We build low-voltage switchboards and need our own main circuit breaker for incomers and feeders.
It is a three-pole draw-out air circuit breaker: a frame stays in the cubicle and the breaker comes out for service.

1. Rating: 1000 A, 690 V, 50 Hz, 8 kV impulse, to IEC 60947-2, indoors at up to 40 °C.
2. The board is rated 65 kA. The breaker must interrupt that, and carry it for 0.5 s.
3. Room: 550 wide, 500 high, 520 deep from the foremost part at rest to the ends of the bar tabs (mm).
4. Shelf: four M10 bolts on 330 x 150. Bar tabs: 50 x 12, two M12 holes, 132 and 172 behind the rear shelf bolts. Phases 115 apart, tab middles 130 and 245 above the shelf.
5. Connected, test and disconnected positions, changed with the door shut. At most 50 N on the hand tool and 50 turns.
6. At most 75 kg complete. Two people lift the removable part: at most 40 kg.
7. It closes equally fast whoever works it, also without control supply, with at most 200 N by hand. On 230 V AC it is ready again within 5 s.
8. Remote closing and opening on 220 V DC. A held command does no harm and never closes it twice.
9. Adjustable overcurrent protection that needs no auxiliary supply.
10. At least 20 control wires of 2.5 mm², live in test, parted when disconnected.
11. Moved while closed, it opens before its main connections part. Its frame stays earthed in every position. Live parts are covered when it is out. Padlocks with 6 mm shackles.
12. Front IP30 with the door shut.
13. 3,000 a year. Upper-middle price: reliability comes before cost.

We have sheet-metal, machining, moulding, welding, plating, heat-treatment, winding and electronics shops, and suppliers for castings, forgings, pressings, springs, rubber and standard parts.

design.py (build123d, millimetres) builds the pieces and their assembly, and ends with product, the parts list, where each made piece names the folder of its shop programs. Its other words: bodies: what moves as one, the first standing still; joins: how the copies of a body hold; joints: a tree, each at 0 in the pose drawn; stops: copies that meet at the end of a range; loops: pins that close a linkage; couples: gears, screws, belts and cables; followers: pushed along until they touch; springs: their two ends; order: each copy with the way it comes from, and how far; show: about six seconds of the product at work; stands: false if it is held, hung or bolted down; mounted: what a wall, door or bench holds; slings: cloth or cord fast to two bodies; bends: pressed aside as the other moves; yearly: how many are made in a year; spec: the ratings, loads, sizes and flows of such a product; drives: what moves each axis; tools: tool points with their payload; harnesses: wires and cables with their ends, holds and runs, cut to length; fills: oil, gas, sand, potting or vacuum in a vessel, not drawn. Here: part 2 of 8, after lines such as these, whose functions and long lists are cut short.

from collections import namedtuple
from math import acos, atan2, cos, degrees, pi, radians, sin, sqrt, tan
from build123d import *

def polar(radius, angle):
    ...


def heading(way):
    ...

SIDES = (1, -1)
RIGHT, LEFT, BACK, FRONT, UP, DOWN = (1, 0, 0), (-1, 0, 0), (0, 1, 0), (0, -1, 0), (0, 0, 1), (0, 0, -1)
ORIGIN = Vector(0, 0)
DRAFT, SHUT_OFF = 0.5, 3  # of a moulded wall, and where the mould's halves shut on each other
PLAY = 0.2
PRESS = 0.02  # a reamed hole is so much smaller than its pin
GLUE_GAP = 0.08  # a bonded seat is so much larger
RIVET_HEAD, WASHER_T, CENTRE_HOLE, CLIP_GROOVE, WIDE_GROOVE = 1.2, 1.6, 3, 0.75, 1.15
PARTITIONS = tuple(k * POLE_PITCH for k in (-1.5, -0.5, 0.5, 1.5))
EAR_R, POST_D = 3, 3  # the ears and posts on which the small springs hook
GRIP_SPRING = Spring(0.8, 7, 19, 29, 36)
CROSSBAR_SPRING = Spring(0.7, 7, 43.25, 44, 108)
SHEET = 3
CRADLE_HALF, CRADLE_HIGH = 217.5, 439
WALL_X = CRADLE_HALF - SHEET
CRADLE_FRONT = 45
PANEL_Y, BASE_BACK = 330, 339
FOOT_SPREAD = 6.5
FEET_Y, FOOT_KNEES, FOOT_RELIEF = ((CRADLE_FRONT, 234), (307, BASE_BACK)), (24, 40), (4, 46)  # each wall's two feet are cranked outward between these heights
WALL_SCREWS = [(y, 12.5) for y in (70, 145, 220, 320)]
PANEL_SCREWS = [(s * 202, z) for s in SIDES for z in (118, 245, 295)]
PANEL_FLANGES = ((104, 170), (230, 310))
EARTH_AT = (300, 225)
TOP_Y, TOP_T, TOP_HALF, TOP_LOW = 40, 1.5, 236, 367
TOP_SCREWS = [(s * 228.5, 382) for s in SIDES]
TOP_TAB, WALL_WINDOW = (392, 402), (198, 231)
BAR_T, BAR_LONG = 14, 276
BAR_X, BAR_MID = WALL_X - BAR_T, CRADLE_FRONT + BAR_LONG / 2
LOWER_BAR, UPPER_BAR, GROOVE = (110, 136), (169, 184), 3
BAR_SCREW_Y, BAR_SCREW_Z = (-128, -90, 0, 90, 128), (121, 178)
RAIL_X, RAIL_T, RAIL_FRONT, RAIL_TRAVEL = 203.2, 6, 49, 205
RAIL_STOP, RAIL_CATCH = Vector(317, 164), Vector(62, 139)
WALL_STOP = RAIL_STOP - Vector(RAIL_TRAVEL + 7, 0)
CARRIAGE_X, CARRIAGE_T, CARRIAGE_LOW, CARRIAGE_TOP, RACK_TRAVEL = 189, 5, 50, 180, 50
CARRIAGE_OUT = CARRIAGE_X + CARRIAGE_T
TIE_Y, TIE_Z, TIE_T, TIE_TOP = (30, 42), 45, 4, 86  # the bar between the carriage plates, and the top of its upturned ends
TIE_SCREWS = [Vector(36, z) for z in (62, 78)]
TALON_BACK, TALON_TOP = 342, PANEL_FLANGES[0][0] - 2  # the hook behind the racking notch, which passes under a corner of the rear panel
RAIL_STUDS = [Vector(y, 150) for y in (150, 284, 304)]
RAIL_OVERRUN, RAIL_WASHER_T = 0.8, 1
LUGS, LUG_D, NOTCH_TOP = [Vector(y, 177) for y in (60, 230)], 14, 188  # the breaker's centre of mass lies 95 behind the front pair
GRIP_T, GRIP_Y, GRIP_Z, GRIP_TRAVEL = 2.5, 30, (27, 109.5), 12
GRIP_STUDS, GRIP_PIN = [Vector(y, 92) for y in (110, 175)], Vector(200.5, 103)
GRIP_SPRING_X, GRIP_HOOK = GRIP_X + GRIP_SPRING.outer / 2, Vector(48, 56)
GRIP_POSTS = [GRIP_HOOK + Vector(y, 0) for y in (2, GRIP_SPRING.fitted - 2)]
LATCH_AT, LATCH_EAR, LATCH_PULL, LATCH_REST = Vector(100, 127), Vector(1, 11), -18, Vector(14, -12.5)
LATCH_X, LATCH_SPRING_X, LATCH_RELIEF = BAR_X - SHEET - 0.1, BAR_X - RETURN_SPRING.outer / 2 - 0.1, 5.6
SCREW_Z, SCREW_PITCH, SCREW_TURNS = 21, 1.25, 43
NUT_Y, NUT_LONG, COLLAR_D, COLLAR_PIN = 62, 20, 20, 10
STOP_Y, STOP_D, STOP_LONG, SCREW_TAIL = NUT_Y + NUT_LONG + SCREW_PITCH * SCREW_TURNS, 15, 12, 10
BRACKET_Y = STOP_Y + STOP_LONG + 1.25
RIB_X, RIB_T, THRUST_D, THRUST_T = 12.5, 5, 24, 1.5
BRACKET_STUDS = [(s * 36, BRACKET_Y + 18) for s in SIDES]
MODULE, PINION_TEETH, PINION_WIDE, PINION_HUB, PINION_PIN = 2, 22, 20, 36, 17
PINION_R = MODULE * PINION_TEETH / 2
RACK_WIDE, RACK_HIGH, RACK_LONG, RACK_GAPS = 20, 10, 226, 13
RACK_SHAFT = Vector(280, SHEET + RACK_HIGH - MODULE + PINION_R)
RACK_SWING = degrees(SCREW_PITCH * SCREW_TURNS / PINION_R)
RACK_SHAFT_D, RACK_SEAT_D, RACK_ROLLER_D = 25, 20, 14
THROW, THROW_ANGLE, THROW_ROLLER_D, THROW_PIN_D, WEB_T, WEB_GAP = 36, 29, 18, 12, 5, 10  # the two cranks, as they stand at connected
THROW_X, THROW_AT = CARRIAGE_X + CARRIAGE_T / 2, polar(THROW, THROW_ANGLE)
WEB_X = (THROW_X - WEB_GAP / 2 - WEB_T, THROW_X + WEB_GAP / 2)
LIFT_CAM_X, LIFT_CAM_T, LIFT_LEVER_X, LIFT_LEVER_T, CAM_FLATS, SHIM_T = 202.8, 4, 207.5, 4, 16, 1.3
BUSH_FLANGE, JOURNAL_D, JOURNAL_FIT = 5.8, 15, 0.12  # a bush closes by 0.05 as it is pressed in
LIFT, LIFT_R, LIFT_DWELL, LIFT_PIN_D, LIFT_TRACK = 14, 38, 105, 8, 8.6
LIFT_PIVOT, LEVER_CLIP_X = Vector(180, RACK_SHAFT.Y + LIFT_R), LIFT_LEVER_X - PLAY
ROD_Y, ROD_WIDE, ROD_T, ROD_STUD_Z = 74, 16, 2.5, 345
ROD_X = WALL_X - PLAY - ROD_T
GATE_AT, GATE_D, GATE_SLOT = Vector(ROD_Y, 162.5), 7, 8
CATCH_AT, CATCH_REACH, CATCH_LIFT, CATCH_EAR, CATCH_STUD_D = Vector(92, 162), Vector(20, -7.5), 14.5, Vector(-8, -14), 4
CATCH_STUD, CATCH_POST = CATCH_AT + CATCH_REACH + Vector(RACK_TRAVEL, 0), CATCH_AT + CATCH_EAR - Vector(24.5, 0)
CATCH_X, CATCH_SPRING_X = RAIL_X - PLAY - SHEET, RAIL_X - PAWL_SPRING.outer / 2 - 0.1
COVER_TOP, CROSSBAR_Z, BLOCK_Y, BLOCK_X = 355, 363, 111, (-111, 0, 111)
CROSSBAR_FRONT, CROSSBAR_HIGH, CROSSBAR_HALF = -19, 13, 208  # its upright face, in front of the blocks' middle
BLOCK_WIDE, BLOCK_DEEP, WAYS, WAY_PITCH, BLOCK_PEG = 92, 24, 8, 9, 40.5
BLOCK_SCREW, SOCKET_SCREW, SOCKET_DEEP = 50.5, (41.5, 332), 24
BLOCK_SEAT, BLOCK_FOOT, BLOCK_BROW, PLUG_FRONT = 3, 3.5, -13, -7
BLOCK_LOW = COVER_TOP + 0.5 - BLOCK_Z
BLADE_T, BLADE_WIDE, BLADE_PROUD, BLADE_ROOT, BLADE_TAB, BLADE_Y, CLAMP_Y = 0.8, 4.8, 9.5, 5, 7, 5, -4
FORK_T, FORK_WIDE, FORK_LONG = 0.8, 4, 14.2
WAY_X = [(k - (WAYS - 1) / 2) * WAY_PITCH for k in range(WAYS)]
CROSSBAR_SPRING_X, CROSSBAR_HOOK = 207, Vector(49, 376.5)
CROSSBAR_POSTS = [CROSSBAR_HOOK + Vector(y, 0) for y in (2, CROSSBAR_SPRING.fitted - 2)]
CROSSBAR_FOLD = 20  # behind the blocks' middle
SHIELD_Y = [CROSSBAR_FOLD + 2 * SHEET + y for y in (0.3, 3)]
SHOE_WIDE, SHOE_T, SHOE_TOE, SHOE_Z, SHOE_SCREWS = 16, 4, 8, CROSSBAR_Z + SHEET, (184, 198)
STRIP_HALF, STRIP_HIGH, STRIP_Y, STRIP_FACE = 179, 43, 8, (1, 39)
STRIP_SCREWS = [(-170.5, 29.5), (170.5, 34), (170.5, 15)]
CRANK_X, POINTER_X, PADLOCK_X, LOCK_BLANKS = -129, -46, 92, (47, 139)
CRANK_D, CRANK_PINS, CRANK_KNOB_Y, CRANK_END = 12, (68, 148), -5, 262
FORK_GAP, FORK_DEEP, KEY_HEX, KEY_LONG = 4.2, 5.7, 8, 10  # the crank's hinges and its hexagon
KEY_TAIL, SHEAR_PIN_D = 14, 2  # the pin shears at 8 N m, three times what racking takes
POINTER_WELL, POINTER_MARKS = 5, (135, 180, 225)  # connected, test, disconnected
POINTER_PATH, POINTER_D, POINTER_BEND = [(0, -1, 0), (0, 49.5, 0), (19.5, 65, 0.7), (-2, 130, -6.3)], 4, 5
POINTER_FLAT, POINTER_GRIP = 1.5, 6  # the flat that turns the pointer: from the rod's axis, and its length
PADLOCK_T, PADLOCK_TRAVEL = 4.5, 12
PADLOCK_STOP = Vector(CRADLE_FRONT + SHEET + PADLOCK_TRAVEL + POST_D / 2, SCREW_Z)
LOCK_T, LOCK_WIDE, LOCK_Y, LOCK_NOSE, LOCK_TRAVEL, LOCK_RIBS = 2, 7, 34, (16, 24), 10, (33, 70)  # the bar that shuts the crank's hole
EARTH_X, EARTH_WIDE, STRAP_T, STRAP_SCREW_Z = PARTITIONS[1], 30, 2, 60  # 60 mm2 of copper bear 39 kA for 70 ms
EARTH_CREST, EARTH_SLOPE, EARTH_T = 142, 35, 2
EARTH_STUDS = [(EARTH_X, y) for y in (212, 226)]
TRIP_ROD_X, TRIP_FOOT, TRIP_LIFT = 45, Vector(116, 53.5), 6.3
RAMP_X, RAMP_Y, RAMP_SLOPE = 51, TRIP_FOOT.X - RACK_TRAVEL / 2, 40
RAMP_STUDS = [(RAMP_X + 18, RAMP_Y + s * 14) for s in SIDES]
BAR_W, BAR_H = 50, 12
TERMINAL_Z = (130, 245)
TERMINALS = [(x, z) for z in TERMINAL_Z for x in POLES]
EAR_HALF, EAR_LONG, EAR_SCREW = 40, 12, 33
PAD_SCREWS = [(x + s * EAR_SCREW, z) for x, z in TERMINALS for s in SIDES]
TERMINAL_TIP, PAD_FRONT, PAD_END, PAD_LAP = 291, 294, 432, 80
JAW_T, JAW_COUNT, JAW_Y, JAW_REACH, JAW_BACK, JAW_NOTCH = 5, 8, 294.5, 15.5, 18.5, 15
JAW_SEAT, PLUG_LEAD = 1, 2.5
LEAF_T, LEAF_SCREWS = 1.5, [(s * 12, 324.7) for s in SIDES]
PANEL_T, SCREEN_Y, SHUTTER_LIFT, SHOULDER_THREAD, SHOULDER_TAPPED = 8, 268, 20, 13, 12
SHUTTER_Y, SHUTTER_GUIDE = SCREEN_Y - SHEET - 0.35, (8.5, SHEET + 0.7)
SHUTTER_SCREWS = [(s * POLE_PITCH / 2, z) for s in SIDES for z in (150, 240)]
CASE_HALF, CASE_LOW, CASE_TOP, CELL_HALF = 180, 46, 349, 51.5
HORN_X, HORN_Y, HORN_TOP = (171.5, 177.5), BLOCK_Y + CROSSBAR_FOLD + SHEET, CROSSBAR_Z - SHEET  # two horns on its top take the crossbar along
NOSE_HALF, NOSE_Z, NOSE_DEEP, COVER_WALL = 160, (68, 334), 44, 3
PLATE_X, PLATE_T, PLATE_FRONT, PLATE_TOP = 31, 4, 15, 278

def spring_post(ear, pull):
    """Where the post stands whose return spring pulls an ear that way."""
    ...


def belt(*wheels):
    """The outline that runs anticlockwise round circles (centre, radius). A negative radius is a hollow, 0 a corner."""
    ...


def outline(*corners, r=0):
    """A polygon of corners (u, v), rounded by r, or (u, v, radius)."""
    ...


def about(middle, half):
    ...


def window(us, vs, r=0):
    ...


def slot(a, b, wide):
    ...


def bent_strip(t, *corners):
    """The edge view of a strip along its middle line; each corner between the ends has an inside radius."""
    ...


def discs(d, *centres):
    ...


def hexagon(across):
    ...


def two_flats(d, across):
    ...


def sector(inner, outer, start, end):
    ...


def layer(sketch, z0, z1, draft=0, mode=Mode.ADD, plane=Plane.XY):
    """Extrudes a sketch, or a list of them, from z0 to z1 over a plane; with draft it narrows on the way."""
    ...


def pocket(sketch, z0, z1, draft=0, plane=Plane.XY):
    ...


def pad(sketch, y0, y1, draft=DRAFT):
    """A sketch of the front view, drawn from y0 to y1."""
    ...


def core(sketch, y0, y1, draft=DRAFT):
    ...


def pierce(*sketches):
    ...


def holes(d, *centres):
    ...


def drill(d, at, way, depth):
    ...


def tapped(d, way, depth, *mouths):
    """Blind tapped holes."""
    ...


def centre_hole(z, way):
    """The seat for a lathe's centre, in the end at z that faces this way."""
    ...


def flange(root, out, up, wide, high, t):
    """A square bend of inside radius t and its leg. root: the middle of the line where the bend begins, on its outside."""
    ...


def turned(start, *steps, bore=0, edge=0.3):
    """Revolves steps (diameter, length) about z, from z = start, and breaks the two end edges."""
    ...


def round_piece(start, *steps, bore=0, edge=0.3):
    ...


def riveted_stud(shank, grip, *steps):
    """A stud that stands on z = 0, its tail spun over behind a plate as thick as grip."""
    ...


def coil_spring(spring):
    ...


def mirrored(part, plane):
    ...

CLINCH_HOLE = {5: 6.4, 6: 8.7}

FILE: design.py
def make_right_wall():
    """Drawn in the side view, its inner face on z = 0."""
    back, seat = PANEL_Y - 2 * SHEET, TOP_Y + TOP_T
    ear, ear_z = seat + 2 * SHEET, (373, 389)
    crown = [(back, 375, 3), (292, 375, 3), (275, 345, 3), (275, 328, 3), (265, 328, 3), (265, CRADLE_HIGH, 4), (160, CRADLE_HIGH, 4), (160, 408, 3),
             (144, 392, 3), (144, 380, 3), (134, 380, 3), (134, 405, 3), (122, 418, 3), (122, CRADLE_HIGH, 4), (66, CRADLE_HIGH, 4), (66, 425, 3)]  # sling notches
    nose = [(seat, 425), (seat, TOP_TAB[1]), (TOP_Y - 2, TOP_TAB[1], 1), (TOP_Y - 2, TOP_TAB[0], 1), (ear + 2, TOP_TAB[0]), (ear + 2, ear_z[1]), (ear, ear_z[1]),
            (ear, ear_z[0]), (ear + 2, ear_z[0]), (ear + 2, ear_z[0] - SHEET), (CRADLE_FRONT, ear_z[0] - SHEET)]
    toe, roof = BLOCK_Y - RACK_TRAVEL + SHOE_WIDE / 2 + 0.6, SHOE_Z + SHOE_T + 1.5
    gate = outline((58, 364), (126, 364), (126, roof), (toe + 3, roof), (toe, roof + 4), (toe, 389), (58, 389), r=3)  # its upright part keeps the raised crossbar over the sockets
    (ankle, knee), (slit, root), first, second = FOOT_KNEES, FOOT_RELIEF, FEET_Y[0][1], FEET_Y[1][0]
    hip = root - SHEET
    sole = [(CRADLE_FRONT, hip), (first, hip), (first, root, 1.5), (first + slit, root, 1.5), (first + slit, 0, 2), (second - slit, 0, 2), (second - slit, root, 1.5), (second, root, 1.5), (second, hip), (BASE_BACK, hip)]
    foot = bent_strip(SHEET, (0, FOOT_SPREAD + SHEET / 2), (ankle, FOOT_SPREAD + SHEET / 2, SHEET), (knee, SHEET / 2, SHEET), (hip, SHEET / 2))
    with BuildPart() as wall:
        extrude(outline(*sole, (BASE_BACK, 55, 3), (back, 55, 3), *crown, *nose), SHEET)
        for span in FEET_Y:
            layer(foot, *span, plane=Plane.YZ)
        pierce(window((175, 250), (392, 426), 8))  # hand hold
        pierce(window((115, 165), WALL_WINDOW, 3), gate, slot((91.5, 258), (91.5, 284), 7))
        holes(6.5, (107, 296.5), (60, 292), (106, 229.5), (54, 215), (54, 235))  # for accessories
        holes(6.6, *WALL_SCREWS, *[(BAR_MID + y, z) for y in BAR_SCREW_Y for z in BAR_SCREW_Z])
        holes(19, RACK_SHAFT)
        holes(8, EARTH_AT)
        holes(6.1, WALL_STOP)
        holes(10.1, LIFT_PIVOT)
        holes(5.1, (ROD_Y, ROD_STUD_Z))
        pierce(slot(GATE_AT, GATE_AT + Vector(0, LIFT), GATE_SLOT))  # for the gate stud's weld
        for low, high in PANEL_FLANGES:
            flange((back, (low + high) / 2, SHEET), RIGHT, DOWN, high - low, 25, SHEET)
        flange((ear, sum(ear_z) / 2, 0), LEFT, UP, ear_z[1] - ear_z[0], TOP_HALF - WALL_X, SHEET)
        for x, z in PANEL_SCREWS[:3]:
            drill(CLINCH_HOLE[6], (PANEL_Y, z, x - WALL_X), LEFT, SHEET)
        drill(CLINCH_HOLE[5], (seat, TOP_SCREWS[0][1], TOP_SCREWS[0][0] - WALL_X), RIGHT, SHEET)
    return wall.part


def make_left_wall():
    return mirrored(make_right_wall(), Plane.XY)


def make_top_plate():
    """Shields the control terminals; the switchboard's wires are tied to its flange, with a slack loop to the blocks. Drawn in the front view, its back on z = 0."""
    fold = CRADLE_HIGH - 2 * TOP_T
    with BuildPart() as plate:
        extrude(outline((-TOP_HALF, TOP_LOW, 2), (TOP_HALF, TOP_LOW, 2), (TOP_HALF, fold), (-TOP_HALF, fold)), TOP_T)
        holes(5.5, *TOP_SCREWS)
        pierce(*[window((s * (WALL_X - 0.5), s * (CRADLE_HALF + 1)), (TOP_TAB[0] - 1, TOP_TAB[1] + 0.5), 0.8) for s in SIDES])
        flange((0, fold, TOP_T), BACK, DOWN, 2 * TOP_HALF, 20, TOP_T)
        core([window(about(x + u + s * 4, 1.3), (-14, -9), 0.5) for x in BLOCK_X for u in about(0, 2 * WAY_PITCH) for s in SIDES], fold, CRADLE_HIGH, 0)
    return plate.part


def slide_bar(heights, groove, screw_z):
    """A bar along y about its middle, its back on x = 0; both ends are alike, so it serves either wall."""
    layer(window((-BAR_T, 0), about(0, BAR_LONG / 2)), *heights)
    pocket(window(about(RAIL_X + RAIL_T / 2 - WALL_X, RAIL_T / 2 + PLAY), about(0, BAR_LONG)), *groove)
    for s in SIDES:
        pocket(window((-ROD_T - 2 * PLAY, 0), about(s * (BAR_MID - ROD_Y), ROD_WIDE / 2 + PLAY)), *heights)
    for y in BAR_SCREW_Y:
        drill(6, (0, y, screw_z), LEFT, BAR_T)


def make_lower_slide_bar():
    with BuildPart() as bar:
        slide_bar(LOWER_BAR, (LOWER_BAR[1] - GROOVE, LOWER_BAR[1]), BAR_SCREW_Z[0])
        for s in SIDES:
            pocket(window((-BAR_T, 0), about(s * BAR_LONG / 2, 1)), 113.5, 115)
            for d, at in ((5, LATCH_AT), (POST_D, LATCH_AT + LATCH_REST), (POST_D, spring_post(LATCH_AT + LATCH_EAR, LATCH_PULL))):
                drill(d, (0, s * (at.X - BAR_MID), at.Y), LEFT, BAR_T)
            drill(LATCH_RELIEF, (-BAR_T, s * (LATCH_AT.X - BAR_MID), LATCH_AT.Y), RIGHT, 2)  # clears the run-out of the latch's screw
    return bar.part


def make_upper_slide_bar():
    with BuildPart() as bar:
        slide_bar(UPPER_BAR, (UPPER_BAR[0], UPPER_BAR[0] + GROOVE), BAR_SCREW_Z[1])
        pocket([window((-BAR_T, 0), about(s * (BAR_MID - ROD_Y), GATE_SLOT / 2)) for s in SIDES], UPPER_BAR[0], GATE_AT.Y + LIFT + GATE_SLOT / 2)
    return bar.part


# ---------------------------------------------------------------- Cradle: rails and carriage


def make_rail():
    """The gate stud stands in the step at its front end."""
    back, low, top = PANEL_Y - SHEET, LOWER_BAR[1] - GROOVE, UPPER_BAR[0] + GROOVE - PLAY
    step = GATE_AT + Vector(GATE_SLOT, -GATE_SLOT) / 2
    with BuildPart() as rail:
        extrude(outline((RAIL_FRONT, low), (back, low), (back, top), (step.X, top, 1), (step.X, step.Y, 2), (RAIL_FRONT, step.Y), r=4), RAIL_T)
        pierce(*[slot(studs[0] - Vector(RACK_TRAVEL, 0), studs[-1] + Vector(RAIL_OVERRUN, 0), 10.2) for studs in (RAIL_STUDS[:1], RAIL_STUDS[1:])])
        holes(6 - PRESS, RAIL_STOP)
        holes(4 - PRESS, RAIL_CATCH)
        holes(4.1, CATCH_AT)
        holes(POST_D, CATCH_POST)
    return rail.part


def make_gate_stud():
    """On the lift rod. It bars the rail until the control connectors are parted; the drawn-out rail holds it up, and so locks the racking drive."""
    return round_piece(-ROD_T, (GATE_D, ROD_T + ROD_X - CATCH_X - 1))


def make_carriage_catch():
    """On the rail, as the gate stud lifts it by its tail. At disconnected its tooth drops behind the carriage's stud, so the rails go in and out with the breaker."""
    tail, under, face = GATE_AT - CATCH_AT - Vector(0, GATE_D / 2 + 2.55), CATCH_REACH.Y + CATCH_STUD_D / 2, CATCH_REACH.length + CATCH_STUD_D / 2 + 0.6
    nose = outline((0, under + 1), (16, under), polar(face, -13.3), polar(face, -25), polar(face + 5, -19), (face + 3, 0, 3), (0, 4.5))
    with BuildPart() as catch:
        with BuildSketch():
            add(belt((ORIGIN, 5.5), (CATCH_EAR, EAR_R)))
            add(slot(tail - Vector(2, 0), (0, tail.Y), 5))
            add(nose.rotate(Axis.Z, CATCH_LIFT))
        extrude(amount=SHEET)
        holes(6.1, ORIGIN)
        holes(2.5, CATCH_EAR)
    return catch.part


def make_catch_pivot():
    return riveted_stud(4, RAIL_T, (6, SHEET + 0.3), (9, 1.5))


def make_catch_stud():
    return riveted_stud(5, CARRIAGE_T, (9, CATCH_X - 0.3 - CARRIAGE_OUT), (CATCH_STUD_D, SHEET + PLAY))


def make_wall_stop_pin():
    """Stops the drawn-out rail with the breaker on it."""
    return riveted_stud(6, SHEET, (8, 4.8))


def lug_notch(at, play):
    """With a flared mouth, which finds the lug as the breaker is lowered."""
    half, top = (LUG_D + play) / 2, NOTCH_TOP + 1
    return outline((at.X - half, at.Y - LUG_D / 2, 5), (at.X + half, at.Y - LUG_D / 2, 5), (at.X + half, top - 6), (at.X + half + 4, top), (at.X - half - 4, top), (at.X - half, top - 6))


def racking_notch():
    """The crank's roller throws the carriage by the upright slot. Each flank below it is an arc about the racking shaft, the front one at test and the rear one
    at connected: there the crank runs on for 17 degrees at dead centre, and the thrust of a short circuit can't turn it."""
    middle, half, radius = RACK_SHAFT + Vector(RACK_TRAVEL / 2, 0), THROW_ROLLER_D / 2 + 0.15, THROW + THROW_ROLLER_D / 2 + 0.05
    with BuildSketch() as notch:
        add(discs(2 * radius, RACK_SHAFT))
        add(discs(2 * radius, RACK_SHAFT + Vector(RACK_TRAVEL, 0)), mode=Mode.INTERSECT)
        add(slot(middle, middle + Vector(0, THROW + 1), 2 * half))
        fillet(notch.vertices().group_by(Axis.Y)[1], 4)
    return notch.sketch


def make_carriage_plate():
    """The rear lug's notch racks the breaker and holds it against 7.3 kN at the peak of a short circuit, the front one only bears it; the ramp at the tail lifts the shutter."""
    nose, step, back = LUGS[0].X - 16, LUGS[1].X + 18, PANEL_Y - SHEET - 1
    with BuildPart() as plate:
        extrude(outline((TIE_Y[0], CARRIAGE_LOW), (TALON_BACK, CARRIAGE_LOW), (TALON_BACK, TALON_TOP), (back, TALON_TOP), (back, 148), (TERMINAL_TIP, CARRIAGE_TOP),
                        (step + 8, CARRIAGE_TOP), (step, NOTCH_TOP), (nose, NOTCH_TOP), (nose, 160), (70, 145), (70, TIE_TOP), (TIE_Y[0], TIE_TOP), r=3), CARRIAGE_T)
        pierce(lug_notch(LUGS[0], 2), lug_notch(LUGS[1], 0.3), racking_notch())
        holes(12.1, *RAIL_STUDS)
        holes(5.1, *GRIP_STUDS, CATCH_STUD)
        holes(POST_D, GRIP_POSTS[1])
        holes(4, *TIE_SCREWS)
    return plate.part


def make_carriage_bar():
    """Ties the two carriage plates, so neither rail stays behind when the breaker is off. It passes over the front strip and under the cover's screws."""
    half = CARRIAGE_X - 2 * TIE_T
    with BuildPart() as bar:
        extrude(window(about(0, half), TIE_Y), TIE_T)
        for s in SIDES:
            flange((s * half, sum(TIE_Y) / 2, 0), (s, 0, 0), UP, TIE_Y[1] - TIE_Y[0], TIE_TOP - TIE_Z, TIE_T)
        pocket(discs(4.5, *[at - Vector(0, TIE_Z) for at in TIE_SCREWS]), -CARRIAGE_X, CARRIAGE_X, plane=Plane.YZ)
    return bar.part


def make_rail_stud():
    """Riveted into the carriage plate, and at its other end over the washer behind the rail."""
    return riveted_stud(12, CARRIAGE_T, (16, 3), (13, RAIL_X - PLAY / 2 - CARRIAGE_OUT - 3), (10, RAIL_T + PLAY), (8, RAIL_WASHER_T), (10, RIVET_HEAD))


def make_rail_washer():
    return round_piece(0, (14, RAIL_WASHER_T), bore=8.1, edge=0)


def make_racking_stud():
    return riveted_stud(6, SHEET, (8, 7.4), (12, 1.5))


def make_racking_roller():
    return round_piece(0, (RACK_ROLLER_D, 7), bore=8.1)


def slot_stud(grip):
    return riveted_stud(5, grip, (7, GRIP_T + 2 * PLAY), (12, 2))


def make_guide_stud():
    return slot_stud(CARRIAGE_T)


def make_lift_rod_stud():
    return slot_stud(SHEET)


def make_right_grip():
    fold, (low, high) = GRIP_Y + 2 * GRIP_T, GRIP_Z
    with BuildPart() as grip:
        extrude(outline((fold, low), (100, low, 5), (125, 78, 5), (208, 78, 3), (208, high, 3), (fold, high)), GRIP_T)
        pierce(*[slot(at, at + Vector(GRIP_TRAVEL, 0), 7.2) for at in GRIP_STUDS])
        pierce(window((GRIP_HOOK.X + 6.5, GRIP_POSTS[1].X + GRIP_TRAVEL + 4), about(GRIP_HOOK.Y, 4.5), 1.5))
        holes(POST_D, GRIP_POSTS[0])
        holes(5, (57, 37))
        flange((fold, (low + high) / 2, 0), LEFT, UP, high - low, 22.5, GRIP_T)
        holes(6 - PRESS, GRIP_PIN)
    return grip.part


def make_left_grip():
    return mirrored(make_right_grip(), Plane.XY)


def make_grip_spring():
    return coil_spring(GRIP_SPRING)


def make_rail_latch():
    """Its nose hooks the rail's catch pin; the grip's pin lifts its tail."""
    nose = [(-8, 7, 2), (-36, 6, 2), (-41.7, 7, 1), (-39.3, 14.8, 0.4), (-54, 8, 1), (-48, -1, 4)]
    tail = [(-6, -8, 5), (8, -11, 3), (20, -11, 3), (22, -20, 2), (31, -25, 2), (40, -26.2, 2), (52, -19.5, 1), (46, -10, 4), (22, -4, 4), (8, -1, 3), (6, 7, 2)]
    with BuildPart() as latch:
        with BuildSketch():
            add(outline(*nose, *tail))
            add(slot(ORIGIN, LATCH_EAR, 2 * EAR_R))
        extrude(amount=SHEET)
        holes(7.1, ORIGIN)
        holes(2.5, LATCH_EAR)
    return latch.part


def shouldered_screw(d, long, head):
    with BuildPart() as screw:
        turned(-SHOULDER_THREAD, (5, SHOULDER_THREAD), (d, long), (head, 2.2))
        pocket(window(about(0, head), about(0, 0.6)), long + 1.2, long + 3)
    return screw.part


def make_shoulder_screw():
    return shouldered_screw(7, SHEET + 2 * PLAY, 12)


def make_shutter_screw():
    """Its shoulder clamps the screen, and leaves the shutter's laminate 0.7 of play."""
    return shouldered_screw(*SHUTTER_GUIDE, 14)


# ---------------------------------------------------------------- Cradle: racking drive


def make_racking_screw():
    """M12 x 1.25, with a socket for the crank; z = 0 is the front face of the base."""
    with BuildPart() as screw:
        turned(-20, (15, 20 - THRUST_T), (12, THRUST_T + STOP_Y - CRADLE_FRONT), (SCREW_TAIL, BRACKET_Y + 7.5 - STOP_Y), edge=0.6)
        pocket(hexagon(KEY_HEX + 0.1), -20, KEY_LONG - 19)
        drill(KEY_HEX + 0.1, (0, 0, -20), UP, KEY_LONG + 3)
        centre_hole(BRACKET_Y - CRADLE_FRONT + 7.5, 1)
        for z in (COLLAR_PIN, STOP_Y + STOP_LONG / 2 - CRADLE_FRONT):
            drill(4, (-COLLAR_D / 2, 0, z), RIGHT, COLLAR_D)
    return screw.part


def make_stop_collar():
    """The nut runs against it at disconnected, so the crank's force stays within the screw."""
    with BuildPart() as collar:
        turned(0, (STOP_D, STOP_LONG), bore=SCREW_TAIL + 0.1)
        drill(4, (-STOP_D, 0, STOP_LONG / 2), RIGHT, 2 * STOP_D)
    return collar.part


def make_thrust_washer():
    return round_piece(0, (THRUST_D, THRUST_T), bore=12.1, edge=0)


def make_screw_collar():
    face = SHEET + THRUST_T + PLAY
    with BuildPart() as collar:
        turned(face, (COLLAR_D, NUT_Y - CRADLE_FRONT - face), bore=12.1)
        drill(4, (-COLLAR_D, 0, COLLAR_PIN), RIGHT, 2 * COLLAR_D)
    return collar.part


def make_thrust_rib():
    """Leads the screw's thrust from the base's front rim into its floor; the collar's pin is driven through its hole."""
    rim, end, low = CRADLE_FRONT + SHEET, BRACKET_Y - 4.5, SHEET + RACK_HIGH - 1
    with BuildPart() as rib:
        extrude(outline((rim + SHEET, SHEET), (end, SHEET), (end, low, 3), (NUT_Y + 6, low, 3), (NUT_Y + 6, 24, 5), (rim + 8, 38, 3), (rim, 38), (rim, 2 * SHEET)), RIB_T)
        holes(6, (CRADLE_FRONT + COLLAR_PIN, SCREW_Z))
    return rib.part


def make_rack():
    """From its front end, lying on z = 0."""
    pitch, lean = pi * MODULE, tan(radians(20))
    top, root = pitch / 4 + MODULE * lean + 0.05, pitch / 4 - 1.25 * MODULE * lean + 0.05
    floor = RACK_HIGH - 2.25 * MODULE
    with BuildPart() as rack:
        with BuildSketch(Plane.YZ):
            add(window((0, RACK_LONG), (0, RACK_HIGH)))
            with Locations(*[(RACK_SHAFT.X - NUT_Y - k * pitch, 0) for k in range(-1, RACK_GAPS - 1)]):
                add(outline((-root, floor), (root, floor), (top, RACK_HIGH), (-top, RACK_HIGH)), mode=Mode.SUBTRACT)
        extrude(amount=RACK_WIDE / 2, both=True)
    return rack.part


def make_rack_nut():
    with BuildPart() as nut:
        extrude(window(about(0, RACK_WIDE / 2), (SHEET + RACK_HIGH - SCREW_Z, 12)), NUT_LONG)
        holes(12, ORIGIN)
    return nut.part


def make_pointer_fork():
    with BuildPart() as fork:
        extrude(outline((-50, -8, 2), (-RACK_WIDE / 2, -8), (-RACK_WIDE / 2, 8), (-50, 8, 2)), SHEET)
        pierce(slot((-60, 0), (-25, 0), 5.6))
    return fork.part


def make_screw_bracket():
    """Carries the screw's tail and guides the rack; its upright's front face is y = 0."""
    half = BRACKET_STUDS[0][0] + 8
    with BuildPart() as bracket:
        extrude(outline((-half, 2 * SHEET), (half, 2 * SHEET), (half, 27, 3), (-half, 27, 3)), SHEET)
        holes(5.5, *[(x, y - BRACKET_Y) for x, y in BRACKET_STUDS])
        flange((0, 2 * SHEET, 0), FRONT, UP, 2 * half, 30, SHEET)
        core(window(about(0, RACK_WIDE / 2 + 0.35), (-1, RACK_HIGH + PLAY)), -1, 30, 0)
        drill(SCREW_TAIL + 0.3, (0, 0, SCREW_Z - SHEET), BACK, SHEET)
    return bracket.part


def make_pinion():
    base, root, tip = PINION_R * cos(radians(20)), PINION_R - 1.25 * MODULE, PINION_R + MODULE

    def half_tooth(radius):
        pressure = acos(base / radius)
        return degrees((pi * MODULE / 4 - 0.05) / PINION_R + tan(radians(20)) - radians(20) - tan(pressure) + pressure)

    step = 360 / PINION_TEETH
    with BuildPart() as pinion:
        with BuildSketch():
            with BuildLine():
                for middle in (k * step for k in range(PINION_TEETH)):
                    for s in SIDES:
                        Line(*[polar(r, middle + s * half_tooth(base)) for r in (root, base)])
                        ThreePointArc(*[polar(r, middle + s * half_tooth(r)) for r in (base, PINION_R, tip)])
                    CenterArc(ORIGIN, tip, middle - half_tooth(tip), 2 * half_tooth(tip))
                    CenterArc(ORIGIN, root, middle + half_tooth(base), step - 2 * half_tooth(base))
            make_face()
        extrude(amount=PINION_WIDE / 2, both=True)
        layer(discs(PINION_HUB, ORIGIN), 0, PINION_PIN + 7)
        holes(RACK_SHAFT_D + 0.05, ORIGIN)
        drill(6, (-PINION_HUB, 0, PINION_PIN), RIGHT, 2 * PINION_HUB)
    return pinion.part


def make_racking_shaft():
    """The cranks and the lift cams sit on flats, between a shoulder and the bush in the wall."""
    half, journal = LIFT_CAM_X + LIFT_CAM_T + SHIM_T, (JOURNAL_D - JOURNAL_FIT, 11)
    seat = (RACK_SEAT_D, half - WEB_X[0])
    with BuildPart() as shaft:
        turned(-half - journal[1], journal, seat, (RACK_SHAFT_D, 2 * WEB_X[0]), seat, journal, edge=0.8)
        drill(6, (-PINION_HUB / 2, 0, PINION_PIN), RIGHT, PINION_HUB)
        for end in SIDES:
            pocket([window(about(0, 10), (s * CAM_FLATS / 2, s * 11)) for s in SIDES], end * WEB_X[0], end * half)
    return shaft.part


def cam_bore():
    pierce(two_flats(RACK_SEAT_D + 0.1, CAM_FLATS + 0.1).rotate(Axis.Z, 90))


def make_cam_shim():
    return round_piece(0, (28, SHIM_T), bore=RACK_SEAT_D + 0.1, edge=0)


def flanged_bush(collar):
    return round_piece(-collar, (22, collar), (19.03, PLATE_T), bore=JOURNAL_D)


def make_shaft_bush():
    return flanged_bush(BUSH_FLANGE)


def make_crank_web():
    """Two carry the roller that racks a carriage plate, one on each side of that plate."""
    with BuildPart() as web:
        extrude(belt((ORIGIN, 19), (THROW_AT, 13)), WEB_T)
        holes(THROW_PIN_D - 1.9, THROW_AT)
        cam_bore()
    return web.part


def make_roller_pin():
    return riveted_stud(THROW_PIN_D - 2, WEB_T, (THROW_PIN_D, WEB_GAP), (THROW_PIN_D - 2, WEB_T), (THROW_PIN_D, RIVET_HEAD))


def make_crank_roller():
    return round_piece(PLAY, (THROW_ROLLER_D, WEB_GAP - 2 * PLAY), bore=THROW_PIN_D + 0.1)


def make_lift_cam():
    """Its round edge holds the control connectors down from connected to test; then its hook raises them at an even rate."""
    arm, test = RACK_SHAFT.X - LIFT_PIVOT.X, 90 - LIFT_DWELL
    raised = LIFT_PIVOT + polar(arm, -degrees(LIFT / (LIFT_PIVOT.X - ROD_Y))) - RACK_SHAFT
    knee, end = polar(LIFT_R, test), raised.rotate(Axis.Z, -RACK_SWING)
    inner, outer = about(LIFT_R, LIFT_TRACK / 2)
    with BuildLine() as track:
        ThreePointArc(knee, polar((LIFT_R + end.length) / 2, (test + heading(end)) / 2), end)
    with BuildPart() as cam:
        with BuildSketch():
            add(belt((ORIGIN, 16), (end, 10), (knee + Vector(0, -6), 12), (polar(outer + 3, test + 10), 3)))
            add(sector(0, inner, test, 96))
            add(belt((ORIGIN, 16), (polar(inner, 96), 0)))
            add(sector(inner, outer, test, 45), mode=Mode.SUBTRACT)
            SlotArc(track.edge(), LIFT_TRACK, mode=Mode.SUBTRACT)
        extrude(amount=LIFT_CAM_T)
        cam_bore()
    return cam.part


def make_pointer_rod():
    """The fork on the rack runs along its skew leg and turns it a quarter turn."""
    with BuildPart() as rod:
        with BuildLine() as path:
            FilletPolyline(*POINTER_PATH, radius=POINTER_BEND)
        with BuildSketch(Plane(POINTER_PATH[0], z_dir=BACK)):
            Circle(POINTER_D / 2)
        sweep(path=path.line)
        pocket(window(about(0, POINTER_D), about(POINTER_PATH[0][1], POINTER_GRIP)), POINTER_FLAT, POINTER_D)
    return rod.part


def make_trip_ramp():
    """Stands midway between the trip rod's places at test and connected; its upright's left face is x = 0."""
    top, flat, half = TRIP_FOOT.Y - RACK_ROLLER_D / 2 + TRIP_LIFT - SHEET, 14.8, 27
    with BuildPart() as ramp:
        extrude(outline((2 * SHEET, -half), (27, -half, 3), (27, half, 3), (2 * SHEET, half)), SHEET)
        holes(5.5, *[(x - RAMP_X, y - RAMP_Y) for x, y in RAMP_STUDS])
        flange((2 * SHEET, 0, 0), LEFT, UP, 2 * half, top, SHEET)
        slope = [(flat, top), (half, top - (half - flat) * tan(radians(RAMP_SLOPE))), (half, top)]
        pocket([outline(*[(s * y, z) for y, z in slope[::s]]) for s in SIDES], 0, SHEET, plane=Plane.YZ)
    return ramp.part


def make_earth_spring():
    """Stands on the base at z = 0, as the breaker's earth strap presses its three fingers down; free, their crests stand 2 higher, and together they press with 45 N."""
    foot, r, lead = EARTH_T / 2, 8, 12
    crest = CASE_LOW - STRAP_T - SHEET - r - EARTH_T + (r + foot) / cos(radians(EARTH_SLOPE))
    fall = tan(radians(EARTH_SLOPE))
    heel = EARTH_CREST + (crest - foot) / fall
    with BuildPart() as leaf:
        layer(bent_strip(EARTH_T, (EARTH_CREST - lead, crest - lead * fall), (EARTH_CREST, crest, r), (heel, foot, r), (EARTH_STUDS[1][1] + 8, foot)), *about(0, EARTH_WIDE / 2 + EARTH_T), plane=Plane.YZ)
        pocket([window(about(s * 6, EARTH_T / 2), (-100, -15)) for s in SIDES], 5, -25, plane=Plane((0, heel, foot), x_dir=RIGHT, z_dir=(0, fall, 1)))
        holes(5.5, *[(0, y) for _, y in EARTH_STUDS])
    return leaf.part


# ---------------------------------------------------------------- Cradle: control connectors


def make_lift_lever():
    ends = (ROD_Y - LIFT_PIVOT.X, 0), (RACK_SHAFT.X - LIFT_PIVOT.X, 0)
    with BuildPart() as lever:
        extrude(belt((ends[0], 9.5), (ORIGIN, 16), (ends[1], 9.5), (ORIGIN, 16)), LIFT_LEVER_T)
        holes(12.2, ORIGIN)
        holes(LIFT_PIN_D + 0.1, *ends)
    return lever.part


def make_lift_pin():
    return round_piece(0, (LIFT_PIN_D, 8))


def make_lever_stud():
    """The lift lever's pivot. Its pointed nose guides the foot of the carriage plate, which the breaker's weight presses outward."""
    collar, journal, end = WALL_X - LIFT_LEVER_X - LIFT_LEVER_T - PLAY, LIFT_LEVER_T + 2 * PLAY, WALL_X - CARRIAGE_OUT - 0.5
    with BuildPart() as stud:
        turned(-SHEET - RIVET_HEAD, (12, RIVET_HEAD), (10, SHEET), (20, collar), (12, journal), (9, WIDE_GROOVE), (11, end - collar - journal - WIDE_GROOVE), edge=0)
        chamfer(stud.edges().sort_by(Axis.Z)[-1], 3.5)
    return stud.part


def make_lift_rod():
    """About its middle line; the crossbar slides in the slot of its head as the breaker is racked."""
    half, low, shoe = ROD_WIDE / 2, LIFT_PIVOT.Y - 11, BLOCK_Y - ROD_Y
    track = (shoe - RACK_TRAVEL - SHOE_WIDE / 2, shoe + SHOE_WIDE / 2)
    head = (track[0] - 6, track[1] + 6)
    with BuildPart() as rod:
        extrude(outline((-half, low + 26), (-half - 3, low + 20), (-half - 3, low), (half + 3, low), (half + 3, low + 20), (half, low + 26), (half, 357), (head[1], 360), (head[1], 382), (head[0], 382), (head[0], 360), (-half, 357), r=2), ROD_T)
        pierce(window(track, (SHOE_Z, SHOE_Z + SHOE_T + PLAY)))
        holes(POST_D, CROSSBAR_POSTS[0] - Vector(ROD_Y, 0))
        holes(GATE_D + 0.1, (0, GATE_AT.Y))
        pierce(slot((0, ROD_STUD_Z - LIFT - 0.3), (0, ROD_STUD_Z + 0.3), 7.2), slot((-0.5, LIFT_PIVOT.Y), (1.5, LIFT_PIVOT.Y), LIFT_TRACK))
    return rod.part


def make_crossbar():
    """Its upturned front hides the terminals, and its ends are cut back at an angle to the shoes' tracks.
    Its springs hold two tabs against the horns of the case, so it goes with the breaker and the blades bear no side load."""
    half, fold, tongue, front = ROD_X - 0.3, CROSSBAR_FOLD, CROSSBAR_POSTS[1].X - BLOCK_Y, CROSSBAR_FRONT + 2 * SHEET
    tab = (HORN_X[0], half - 16)
    right = [(CROSSBAR_HALF, front, 0), (half, -SHOE_WIDE / 2, 2), (half, tongue + 5, 4), (half - 12, tongue + 5, 4), (half - 12, fold - SHEET, 1.5), (tab[1], fold - SHEET, 1.5), (tab[1], fold, 0)]
    with BuildPart() as bar:
        extrude(outline(*right, *[(-x, y, r) for x, y, r in reversed(right)]), SHEET)
        pierce(*[window(about(x, BLOCK_WIDE / 2 + PLAY), (PLUG_FRONT - PLAY, BLOCK_DEEP / 2 + PLAY), 1) for x in BLOCK_X])
        holes(4, *[(x + s * BLOCK_SCREW, 0) for x in BLOCK_X for s in SIDES], *[(s * x, 0) for s in SIDES for x in SHOE_SCREWS])
        holes(POST_D, *[(s * CROSSBAR_SPRING_X, tongue) for s in SIDES])
        flange((0, front, 0), FRONT, UP, 2 * CROSSBAR_HALF, CROSSBAR_HIGH, SHEET)
        for s in SIDES:
            corner = [(s * CROSSBAR_HALF, 2 * SHEET + 1), (s * CROSSBAR_HALF, CROSSBAR_HIGH), (s * (CROSSBAR_HALF - 9), CROSSBAR_HIGH)]
            core(outline(*corner[::s]), CROSSBAR_FRONT, front, 0)  # for the springs
            flange((s * sum(tab) / 2, fold, SHEET), BACK, DOWN, tab[1] - tab[0], CROSSBAR_HIGH, SHEET)
    return bar.part


def make_crossbar_spring():
    """Keeps the raised connectors at the front, over the breaker's sockets."""
    return coil_spring(CROSSBAR_SPRING)


def make_crossbar_shoe():
    """Slides in the lift rod's head; its toe runs in the gate of the wall."""
    (front, back), heel, end = about(0, SHOE_WIDE / 2), SHOE_SCREWS[0] - 6, ROD_X + ROD_T
    with BuildPart() as shoe:
        extrude(outline((heel, front), (end, front), (end, back - SHOE_TOE), (CRADLE_HALF, back - SHOE_TOE), (CRADLE_HALF, back), (heel, back), r=0.5), SHOE_T)
        holes(4.5, *[(x, 0) for x in SHOE_SCREWS])
    return shoe.part


def shield_slots():
    """For the ties of the switchboard's wires."""
    with BuildPart() as slots:
        pad([window(about(x + s * 4, 1), (20, 24)) for x in about(0, 2 * WAY_PITCH) for s in SIDES], SHIELD_Y[1] + 25, SHIELD_Y[0])
    return slots.part


def make_terminal_block():
    """Eight control terminals between barriers; two feet under z = 0 stand on the crossbar, and two pegs find the breaker's socket block. The live forks lie behind slots 1.6 wide.
    The wires leave to the back and rise along a wall, which shields them and the crossbar from the arc chutes."""
    top, floor, body = 12, BLOCK_LOW + 2.5, window(about(0, BLOCK_WIDE / 2), about(0, BLOCK_DEEP / 2), 1)
    pegs, screws = [[(s * x, 0) for s in SIDES] for x in (BLOCK_PEG, BLOCK_SCREW)]
    wide = about(0, BLOCK_SCREW + 4.5)
    with BuildPart() as block:
        layer(window(wide, (BLOCK_BROW, SHIELD_Y[1])), 0, BLOCK_SEAT, DRAFT)
        layer(discs(8.5, *screws), 0, -BLOCK_FOOT, DRAFT)
        layer([window((s * (BLOCK_WIDE / 2 - 1), s * (BLOCK_SCREW - 3)), (PLUG_FRONT + 1, BLOCK_DEEP / 2 - 1)) for s in SIDES], 0, -BLOCK_FOOT, DRAFT)
        for end in (30, -13):
            layer(window(wide, SHIELD_Y), 0, end, DRAFT)
        add(shield_slots(), mode=Mode.SUBTRACT)
        layer(window(about(0, BLOCK_WIDE / 2), (PLUG_FRONT, BLOCK_DEEP / 2), 1), 0, BLOCK_LOW, DRAFT)
        layer(body, BLOCK_SEAT, top, DRAFT)
        layer(discs(6, *pegs), BLOCK_LOW, BLOCK_LOW - 10, DRAFT)
        layer(discs(6 - 20 * tan(radians(DRAFT)), *pegs), BLOCK_LOW - 10, BLOCK_LOW - 12, 30)
        pocket([window(about(x, 3.3), about(0, 9.5), 1) for x, _ in pegs], top, BLOCK_SEAT, DRAFT)
        pocket([window(about(x, 3.1), (PLUG_FRONT + 2.4, 9.3), 1) for x, _ in pegs], BLOCK_SEAT, floor, DRAFT)
        pocket(discs(2.6, *pegs), floor, BLOCK_LOW - 8, DRAFT)
        pocket([window(about(x, 3.7), (-9.8, BLOCK_DEEP)) for x in WAY_X], top, BLOCK_SEAT, DRAFT)
        pocket([window(about(x, 3.3), (BLADE_Y - 3.4, 9.4)) for x in WAY_X], BLOCK_SEAT, floor, DRAFT)
        pocket([window(about(x, 3.5), (PLUG_FRONT + 2.2, BLADE_Y - 5.4)) for x in WAY_X], BLOCK_LOW, -1.4, DRAFT)
        pocket([window(about(x, BLADE_T / 2 + 1.2), about(BLADE_Y, BLADE_WIDE / 2 + 1.4)) for x in WAY_X], BLOCK_LOW, floor, 18)
        pocket(discs(3 + FORK_T - 2 * PRESS, *[(x, CLAMP_Y) for x in WAY_X]), BLOCK_SEAT, -0.2, DRAFT)
        pocket(discs(4.6, *screws), BLOCK_SEAT, -BLOCK_FOOT, DRAFT)
    return block.part

def make_socket_fork():
    """Its pad lies on z = 0, with a tapped collar for the screw that clamps a lug of 2.5 mm2. Each of its two tines stands 0.15 into the blade's way."""
    leg, middle, end = BLADE_Y - CLAMP_Y, FORK_T / 2, -FORK_LONG
    gap = [(1.2, end, 0), (0.2, end + 1.7, 1), (0.8, end + 4, 2), (0.8, -1.8, 0.75)]
    with BuildPart() as fork:
        layer(bent_strip(FORK_T, (0, middle), (leg, middle, FORK_T), (leg, end)), *about(0, FORK_WIDE / 2), plane=Plane.YZ)
        core(outline(*gap, *[(-u, v, r) for u, v, r in reversed(gap)]), *about(leg, FORK_T), 0)
        layer(window(about(0, 3.5), about(0, 4.5), 0.5), 0, FORK_T)
        layer(discs(3 + FORK_T, ORIGIN), 0, -1)
        holes(3, ORIGIN)
    return fork.part


# ---------------------------------------------------------------- Cradle: front strip


def make_front_strip():
    wall, back = 2.5, CRADLE_FRONT
    wells, well_z, well_slope = [(-156, -102), (66, 120)], (4, 36.5), 28
    slit = window(about(PADLOCK_X, PADLOCK_T / 2 + 0.4), (2.6, 38.4))
    ends = [(STRIP_HALF, 0), (STRIP_HALF + 3, 6), (STRIP_HALF + 3, STRIP_HIGH - 6), (STRIP_HALF, STRIP_HIGH)]
    with BuildPart() as strip:
        pad(outline(*ends, *[(-x, z) for x, z in reversed(ends)]), back, STRIP_Y)
        fillet(strip.faces().sort_by(Axis.Y)[0].edges().sort_by(Axis.Z)[-1], 1.5)
        pad(window(about(0, NOSE_HALF), STRIP_FACE, 1), STRIP_Y, 0)
        core(window(about(0, STRIP_HALF - 1), (wall, STRIP_HIGH - wall), 2), back, STRIP_Y + wall)
        core(window(about(0, NOSE_HALF - 2), (STRIP_FACE[0] + 2, STRIP_FACE[1] - 1.8), 1), STRIP_Y + wall, 4)
        pad([window((left - 2, right + 2), (well_z[0] - 2, well_z[1] + 2)) for left, right in wells], 0, STRIP_Y + wall, well_slope)
        # guides and screw wells
        for x, d in ((CRANK_X, 18), (0, 21.5)):
            pad(discs(d, (x, SCREW_Z)), 4, back)
        pad(discs(27, (POINTER_X, SCREW_Z)), 4, 7.5)
        pad(discs(9, (POINTER_X, SCREW_Z)), 7.5, 16)
        pad(window(about(PADLOCK_X, 5), (1.5, STRIP_HIGH - 1.5)), STRIP_Y, 24)
        pad(window(about(PADLOCK_X, 5.1), (2, STRIP_FACE[1] - 1)), 4, STRIP_Y)
        pad(discs(16, *STRIP_SCREWS), STRIP_Y + wall, back)
        core(discs(11.5, *STRIP_SCREWS), STRIP_Y, back - 3)
        core(discs(5.5, *STRIP_SCREWS), back - 3, back, 0)
        pad([window(about(x, 1.2), (1.5, STRIP_FACE[1] - 1)) for x in LOCK_RIBS], 4, STRIP_Y + wall)
        pad([window(about(x, 1.1), (1.5, STRIP_HIGH - 1.5)) for x in LOCK_RIBS], STRIP_Y + wall, back)
        for xs, y in (((LOCK_RIBS[0] - 5, LOCK_RIBS[1] + 5), back - LOCK_WIDE - 2 * PLAY), ((5, 14), LOCK_NOSE[0] - PLAY), (about(PADLOCK_X, 8), 13)):
            core(window(xs, about(SCREW_Z, LOCK_T / 2 + PLAY + (back - y) * tan(radians(DRAFT)))), back, y)
        # the face, from left to right
        core([window(xs, well_z) for xs in wells], 0, STRIP_Y, well_slope)
        core(discs(13, (CRANK_X, SCREW_Z)), back, 4)
        core(discs(22, (POINTER_X, SCREW_Z)), 0, POINTER_WELL)
        core(discs(4.4, (POINTER_X, SCREW_Z)), 16, POINTER_WELL)
        for angle in POINTER_MARKS:
            core(discs(1.8, Vector(POINTER_X, SCREW_Z) + polar(13, angle)), 0, 0.4, 0)
        core(discs(16.2, (0, SCREW_Z)), back, 0)
        core(discs(THRUST_D + 1, (0, SCREW_Z)), back, back - THRUST_T - 0.5)
        core(window(about(-30, 0.4), (2, 38)), 0, 0.6, 0)
        core(discs(2, (20, 41)), STRIP_Y, STRIP_Y + 1, 5)
        core(slot(STRIP_SCREWS[1], Vector(STRIP_SCREWS[1]) - Vector(0, 6.5), 3.5), STRIP_Y, STRIP_Y + 1.5, 5)  # a notch in the upper screw well
        for span, x in zip(((30.5, 63), (123, 157)), LOCK_BLANKS):
            core(window(span, (4, 36.5)), 0, 1.5, 10)
            pad(discs(20, (x, SCREW_Z + 1)), 1.5, 0.2, 10)  # knock-out for a key lock
            core(window(about(x, 1.2), (5.5, 10)), 1.5, 4, 0)
        for mouth in (0, 24):
            core(slit, mouth, STRIP_Y)
    return strip.part


def make_pointer():
    """A disc with a raised blade that points toward -x; its hole has the flat of the rod."""
    with BuildSketch() as hole:
        Circle((POINTER_D + GLUE_GAP) / 2)
        add(window(about(0, POINTER_D), (POINTER_FLAT + GLUE_GAP / 2, POINTER_D)).rotate(Axis.Z, 180 - POINTER_MARKS[0]), mode=Mode.SUBTRACT)
    with BuildPart() as pointer:
        layer(discs(21, ORIGIN), 0, 2.5, DRAFT)
        layer(belt(((-8.2, 0), 2), ((6.6, 0), 3.6)), 2.5, 9, 2)
        pocket(hole.sketch, 0, POINTER_GRIP)
        pocket(discs(3.5, (6, 0)), 0, 6.5, 1)
    return pointer.part


def make_padlock_slide():
    """Drawn in the side view; pulled out by its toe, it shows the hole for a padlock, and its slanted window shifts the lock bar."""
    tail, end = about(SCREW_Z, 6), PADLOCK_STOP.X + 6
    left, right = [about(y, LOCK_WIDE / 2 + 0.4) for y in about(LOCK_Y, -PADLOCK_T / 2 * PADLOCK_TRAVEL / LOCK_TRAVEL)]
    with BuildPart() as slide:
        layer(outline((-21, 3, 2), (CRADLE_FRONT, 3), (CRADLE_FRONT, tail[0]), (end, tail[0], 2), (end, tail[1], 2), (CRADLE_FRONT, tail[1]),
                      (CRADLE_FRONT, 38), (-1, 38, 1.5), (-1, 10, 2), (-21, 10, 2)), 0, PADLOCK_T, DRAFT)
        pocket(discs(8.5, (12.5, 24)), PADLOCK_T, 0, DRAFT)
        core(outline((left[0], 0), (left[1], 0), (right[1], PADLOCK_T), (right[0], PADLOCK_T)), *about(SCREW_Z, LOCK_T / 2 + 0.4), 0)
        holes(POST_D, PADLOCK_STOP)
    return slide.part


def make_lock_bar():
    """Seen from above. Its slanted end runs through the padlock slide, and its nose comes to stand before the racking screw."""
    slope, back, end = PADLOCK_TRAVEL / LOCK_TRAVEL, CRADLE_FRONT - PLAY, PADLOCK_X + LOCK_TRAVEL + 4
    knee, tip = PADLOCK_X - (back - LOCK_WIDE / 2 - LOCK_Y) / slope, about(LOCK_Y - (end - PADLOCK_X) * slope, LOCK_WIDE / 2)
    with BuildPart() as bar:
        extrude(outline((8.7, LOCK_NOSE[0]), (30, LOCK_NOSE[0]), (30, back - LOCK_WIDE), (knee, back - LOCK_WIDE), (end, tip[0]), (end, tip[1]), (knee, back),
                        (23, back), (23, LOCK_NOSE[1]), (8.7, LOCK_NOSE[1]), r=1), LOCK_T)
    return bar.part


def make_crank_tube():
    return round_piece(0, (16, 200), bore=13, edge=0)


def crank_fork(way):
    """The slot and pin hole at z = 0 in which the crank's arm folds."""
    pocket(window(about(0, CRANK_D), about(0, FORK_GAP / 2)), -FORK_DEEP * way, 7 * way)
    drill(4 - PRESS, (0, -CRANK_D, 0), BACK, 2 * CRANK_D)


def make_crank_handle():
    knob = STRIP_Y - CRANK_KNOB_Y
    with BuildPart() as handle:
        turned(CRANK_KNOB_Y - CRANK_PINS[0], (17, knob), (CRANK_D, CRANK_PINS[0] - STRIP_Y + 5.5), edge=1.2)
        crank_fork(1)
    return handle.part


def make_crank_arm():
    ends = ORIGIN, (CRANK_PINS[1] - CRANK_PINS[0], 0)
    with BuildPart() as arm:
        extrude(slot(*ends, 11), 4)
        holes(4.1, *ends)
    return arm.part


def make_crank_shank():
    end = CRANK_END - CRANK_PINS[1] - KEY_LONG
    with BuildPart() as shank:
        turned(-5.5, (CRANK_D, end + 5.5), edge=1)
        drill(KEY_HEX, (0, 0, end), DOWN, KEY_TAIL + 1)
        drill(SHEAR_PIN_D - PRESS, (0, -CRANK_D, end - KEY_TAIL / 2), BACK, 2 * CRANK_D)
        crank_fork(-1)
    return shank.part


def make_crank_key():
    """Driven by a shear pin, which guards the racking drive and its interlock against a forced crank."""
    with BuildPart() as key:
        extrude(hexagon(KEY_HEX), KEY_LONG)
        turned(-KEY_TAIL, (KEY_HEX - 0.1, KEY_TAIL + 1))
        drill(SHEAR_PIN_D - PRESS, (0, -KEY_HEX, -KEY_TAIL / 2), BACK, 2 * KEY_HEX)
    return key.part


# ---------------------------------------------------------------- Cradle: rear panel, jaw clusters and shutter


def make_rear_panel():
    mouth, back = SCREEN_Y + SHEET, PANEL_Y + PANEL_T
    right = [(CARRIAGE_X - 6, 60), (CARRIAGE_X - 6, PANEL_FLANGES[0][0]), (CRADLE_HALF, PANEL_FLANGES[0][0]), (CRADLE_HALF, 330)]
    with BuildPart() as panel:
        pad(outline(*right, *[(-x, z) for x, z in reversed(right)], r=5), PANEL_Y, back)
        pad([window(about(x, 48.5), about(z, 34), 6) for x, z in TERMINALS], PANEL_Y, mouth)
        core([window(about(x, 43), about(z, 28), 3) for x, z in TERMINALS], mouth, PANEL_Y)
        pad(discs(13, *SHUTTER_SCREWS), PANEL_Y, mouth)
        pad([window(about(x, 3.5), (70, 320), 2) for x in PARTITIONS], back, back + 14, 1)  # ribs lengthen the creepage between the pads
        pad([window(about(0, PARTITIONS[3]), about(z, 3)) for z in (76, sum(TERMINAL_Z) / 2, 314)], back, back + 12, 1)
        core([window(about(x, BAR_W / 2 + 0.3), about(z, BAR_H / 2 + 0.3)) for x, z in TERMINALS], back, PANEL_Y)
        core(discs(6.7, *PANEL_SCREWS, *PAD_SCREWS), back, PANEL_Y)
        tapped(5, BACK, SHOULDER_TAPPED, *[(x, mouth, z) for x, z in SHUTTER_SCREWS])
    return panel.part


def eared_bar(front, seat, end):
    """A copper bar along y, about z = 0, whose two tapped ears bear on a wall at y = seat."""
    right = [(BAR_W / 2, front), (BAR_W / 2, seat - EAR_LONG), (EAR_HALF, seat - EAR_LONG), (EAR_HALF, seat), (BAR_W / 2, seat), (BAR_W / 2, end)]
    layer(outline(*right, *[(-x, y) for x, y in reversed(right)]), -BAR_H / 2, BAR_H / 2)
    for s in SIDES:
        drill(6, (s * EAR_SCREW, seat, 0), FRONT, EAR_LONG)


def jaw_seat():
    """The recess in a pad that keeps the heels of a row of jaws."""
    return window(about(0, JAW_COUNT * JAW_T / 2 + 0.3), about(JAW_Y + JAW_REACH, 5), 2.6)


def make_busbar_pad():
    with BuildPart() as bar:
        eared_bar(PAD_FRONT, PANEL_Y, PAD_END)
        holes(13.5, *[(0, y) for y in about(PAD_END - PAD_LAP / 2, 20)])  # bar end 50 to DIN 43673, for two M12 bolts
        holes(5.5, *LEAF_SCREWS)
        for s in SIDES:
            pocket(jaw_seat(), s * BAR_H / 2, s * (BAR_H / 2 - JAW_SEAT))
    return bar.part
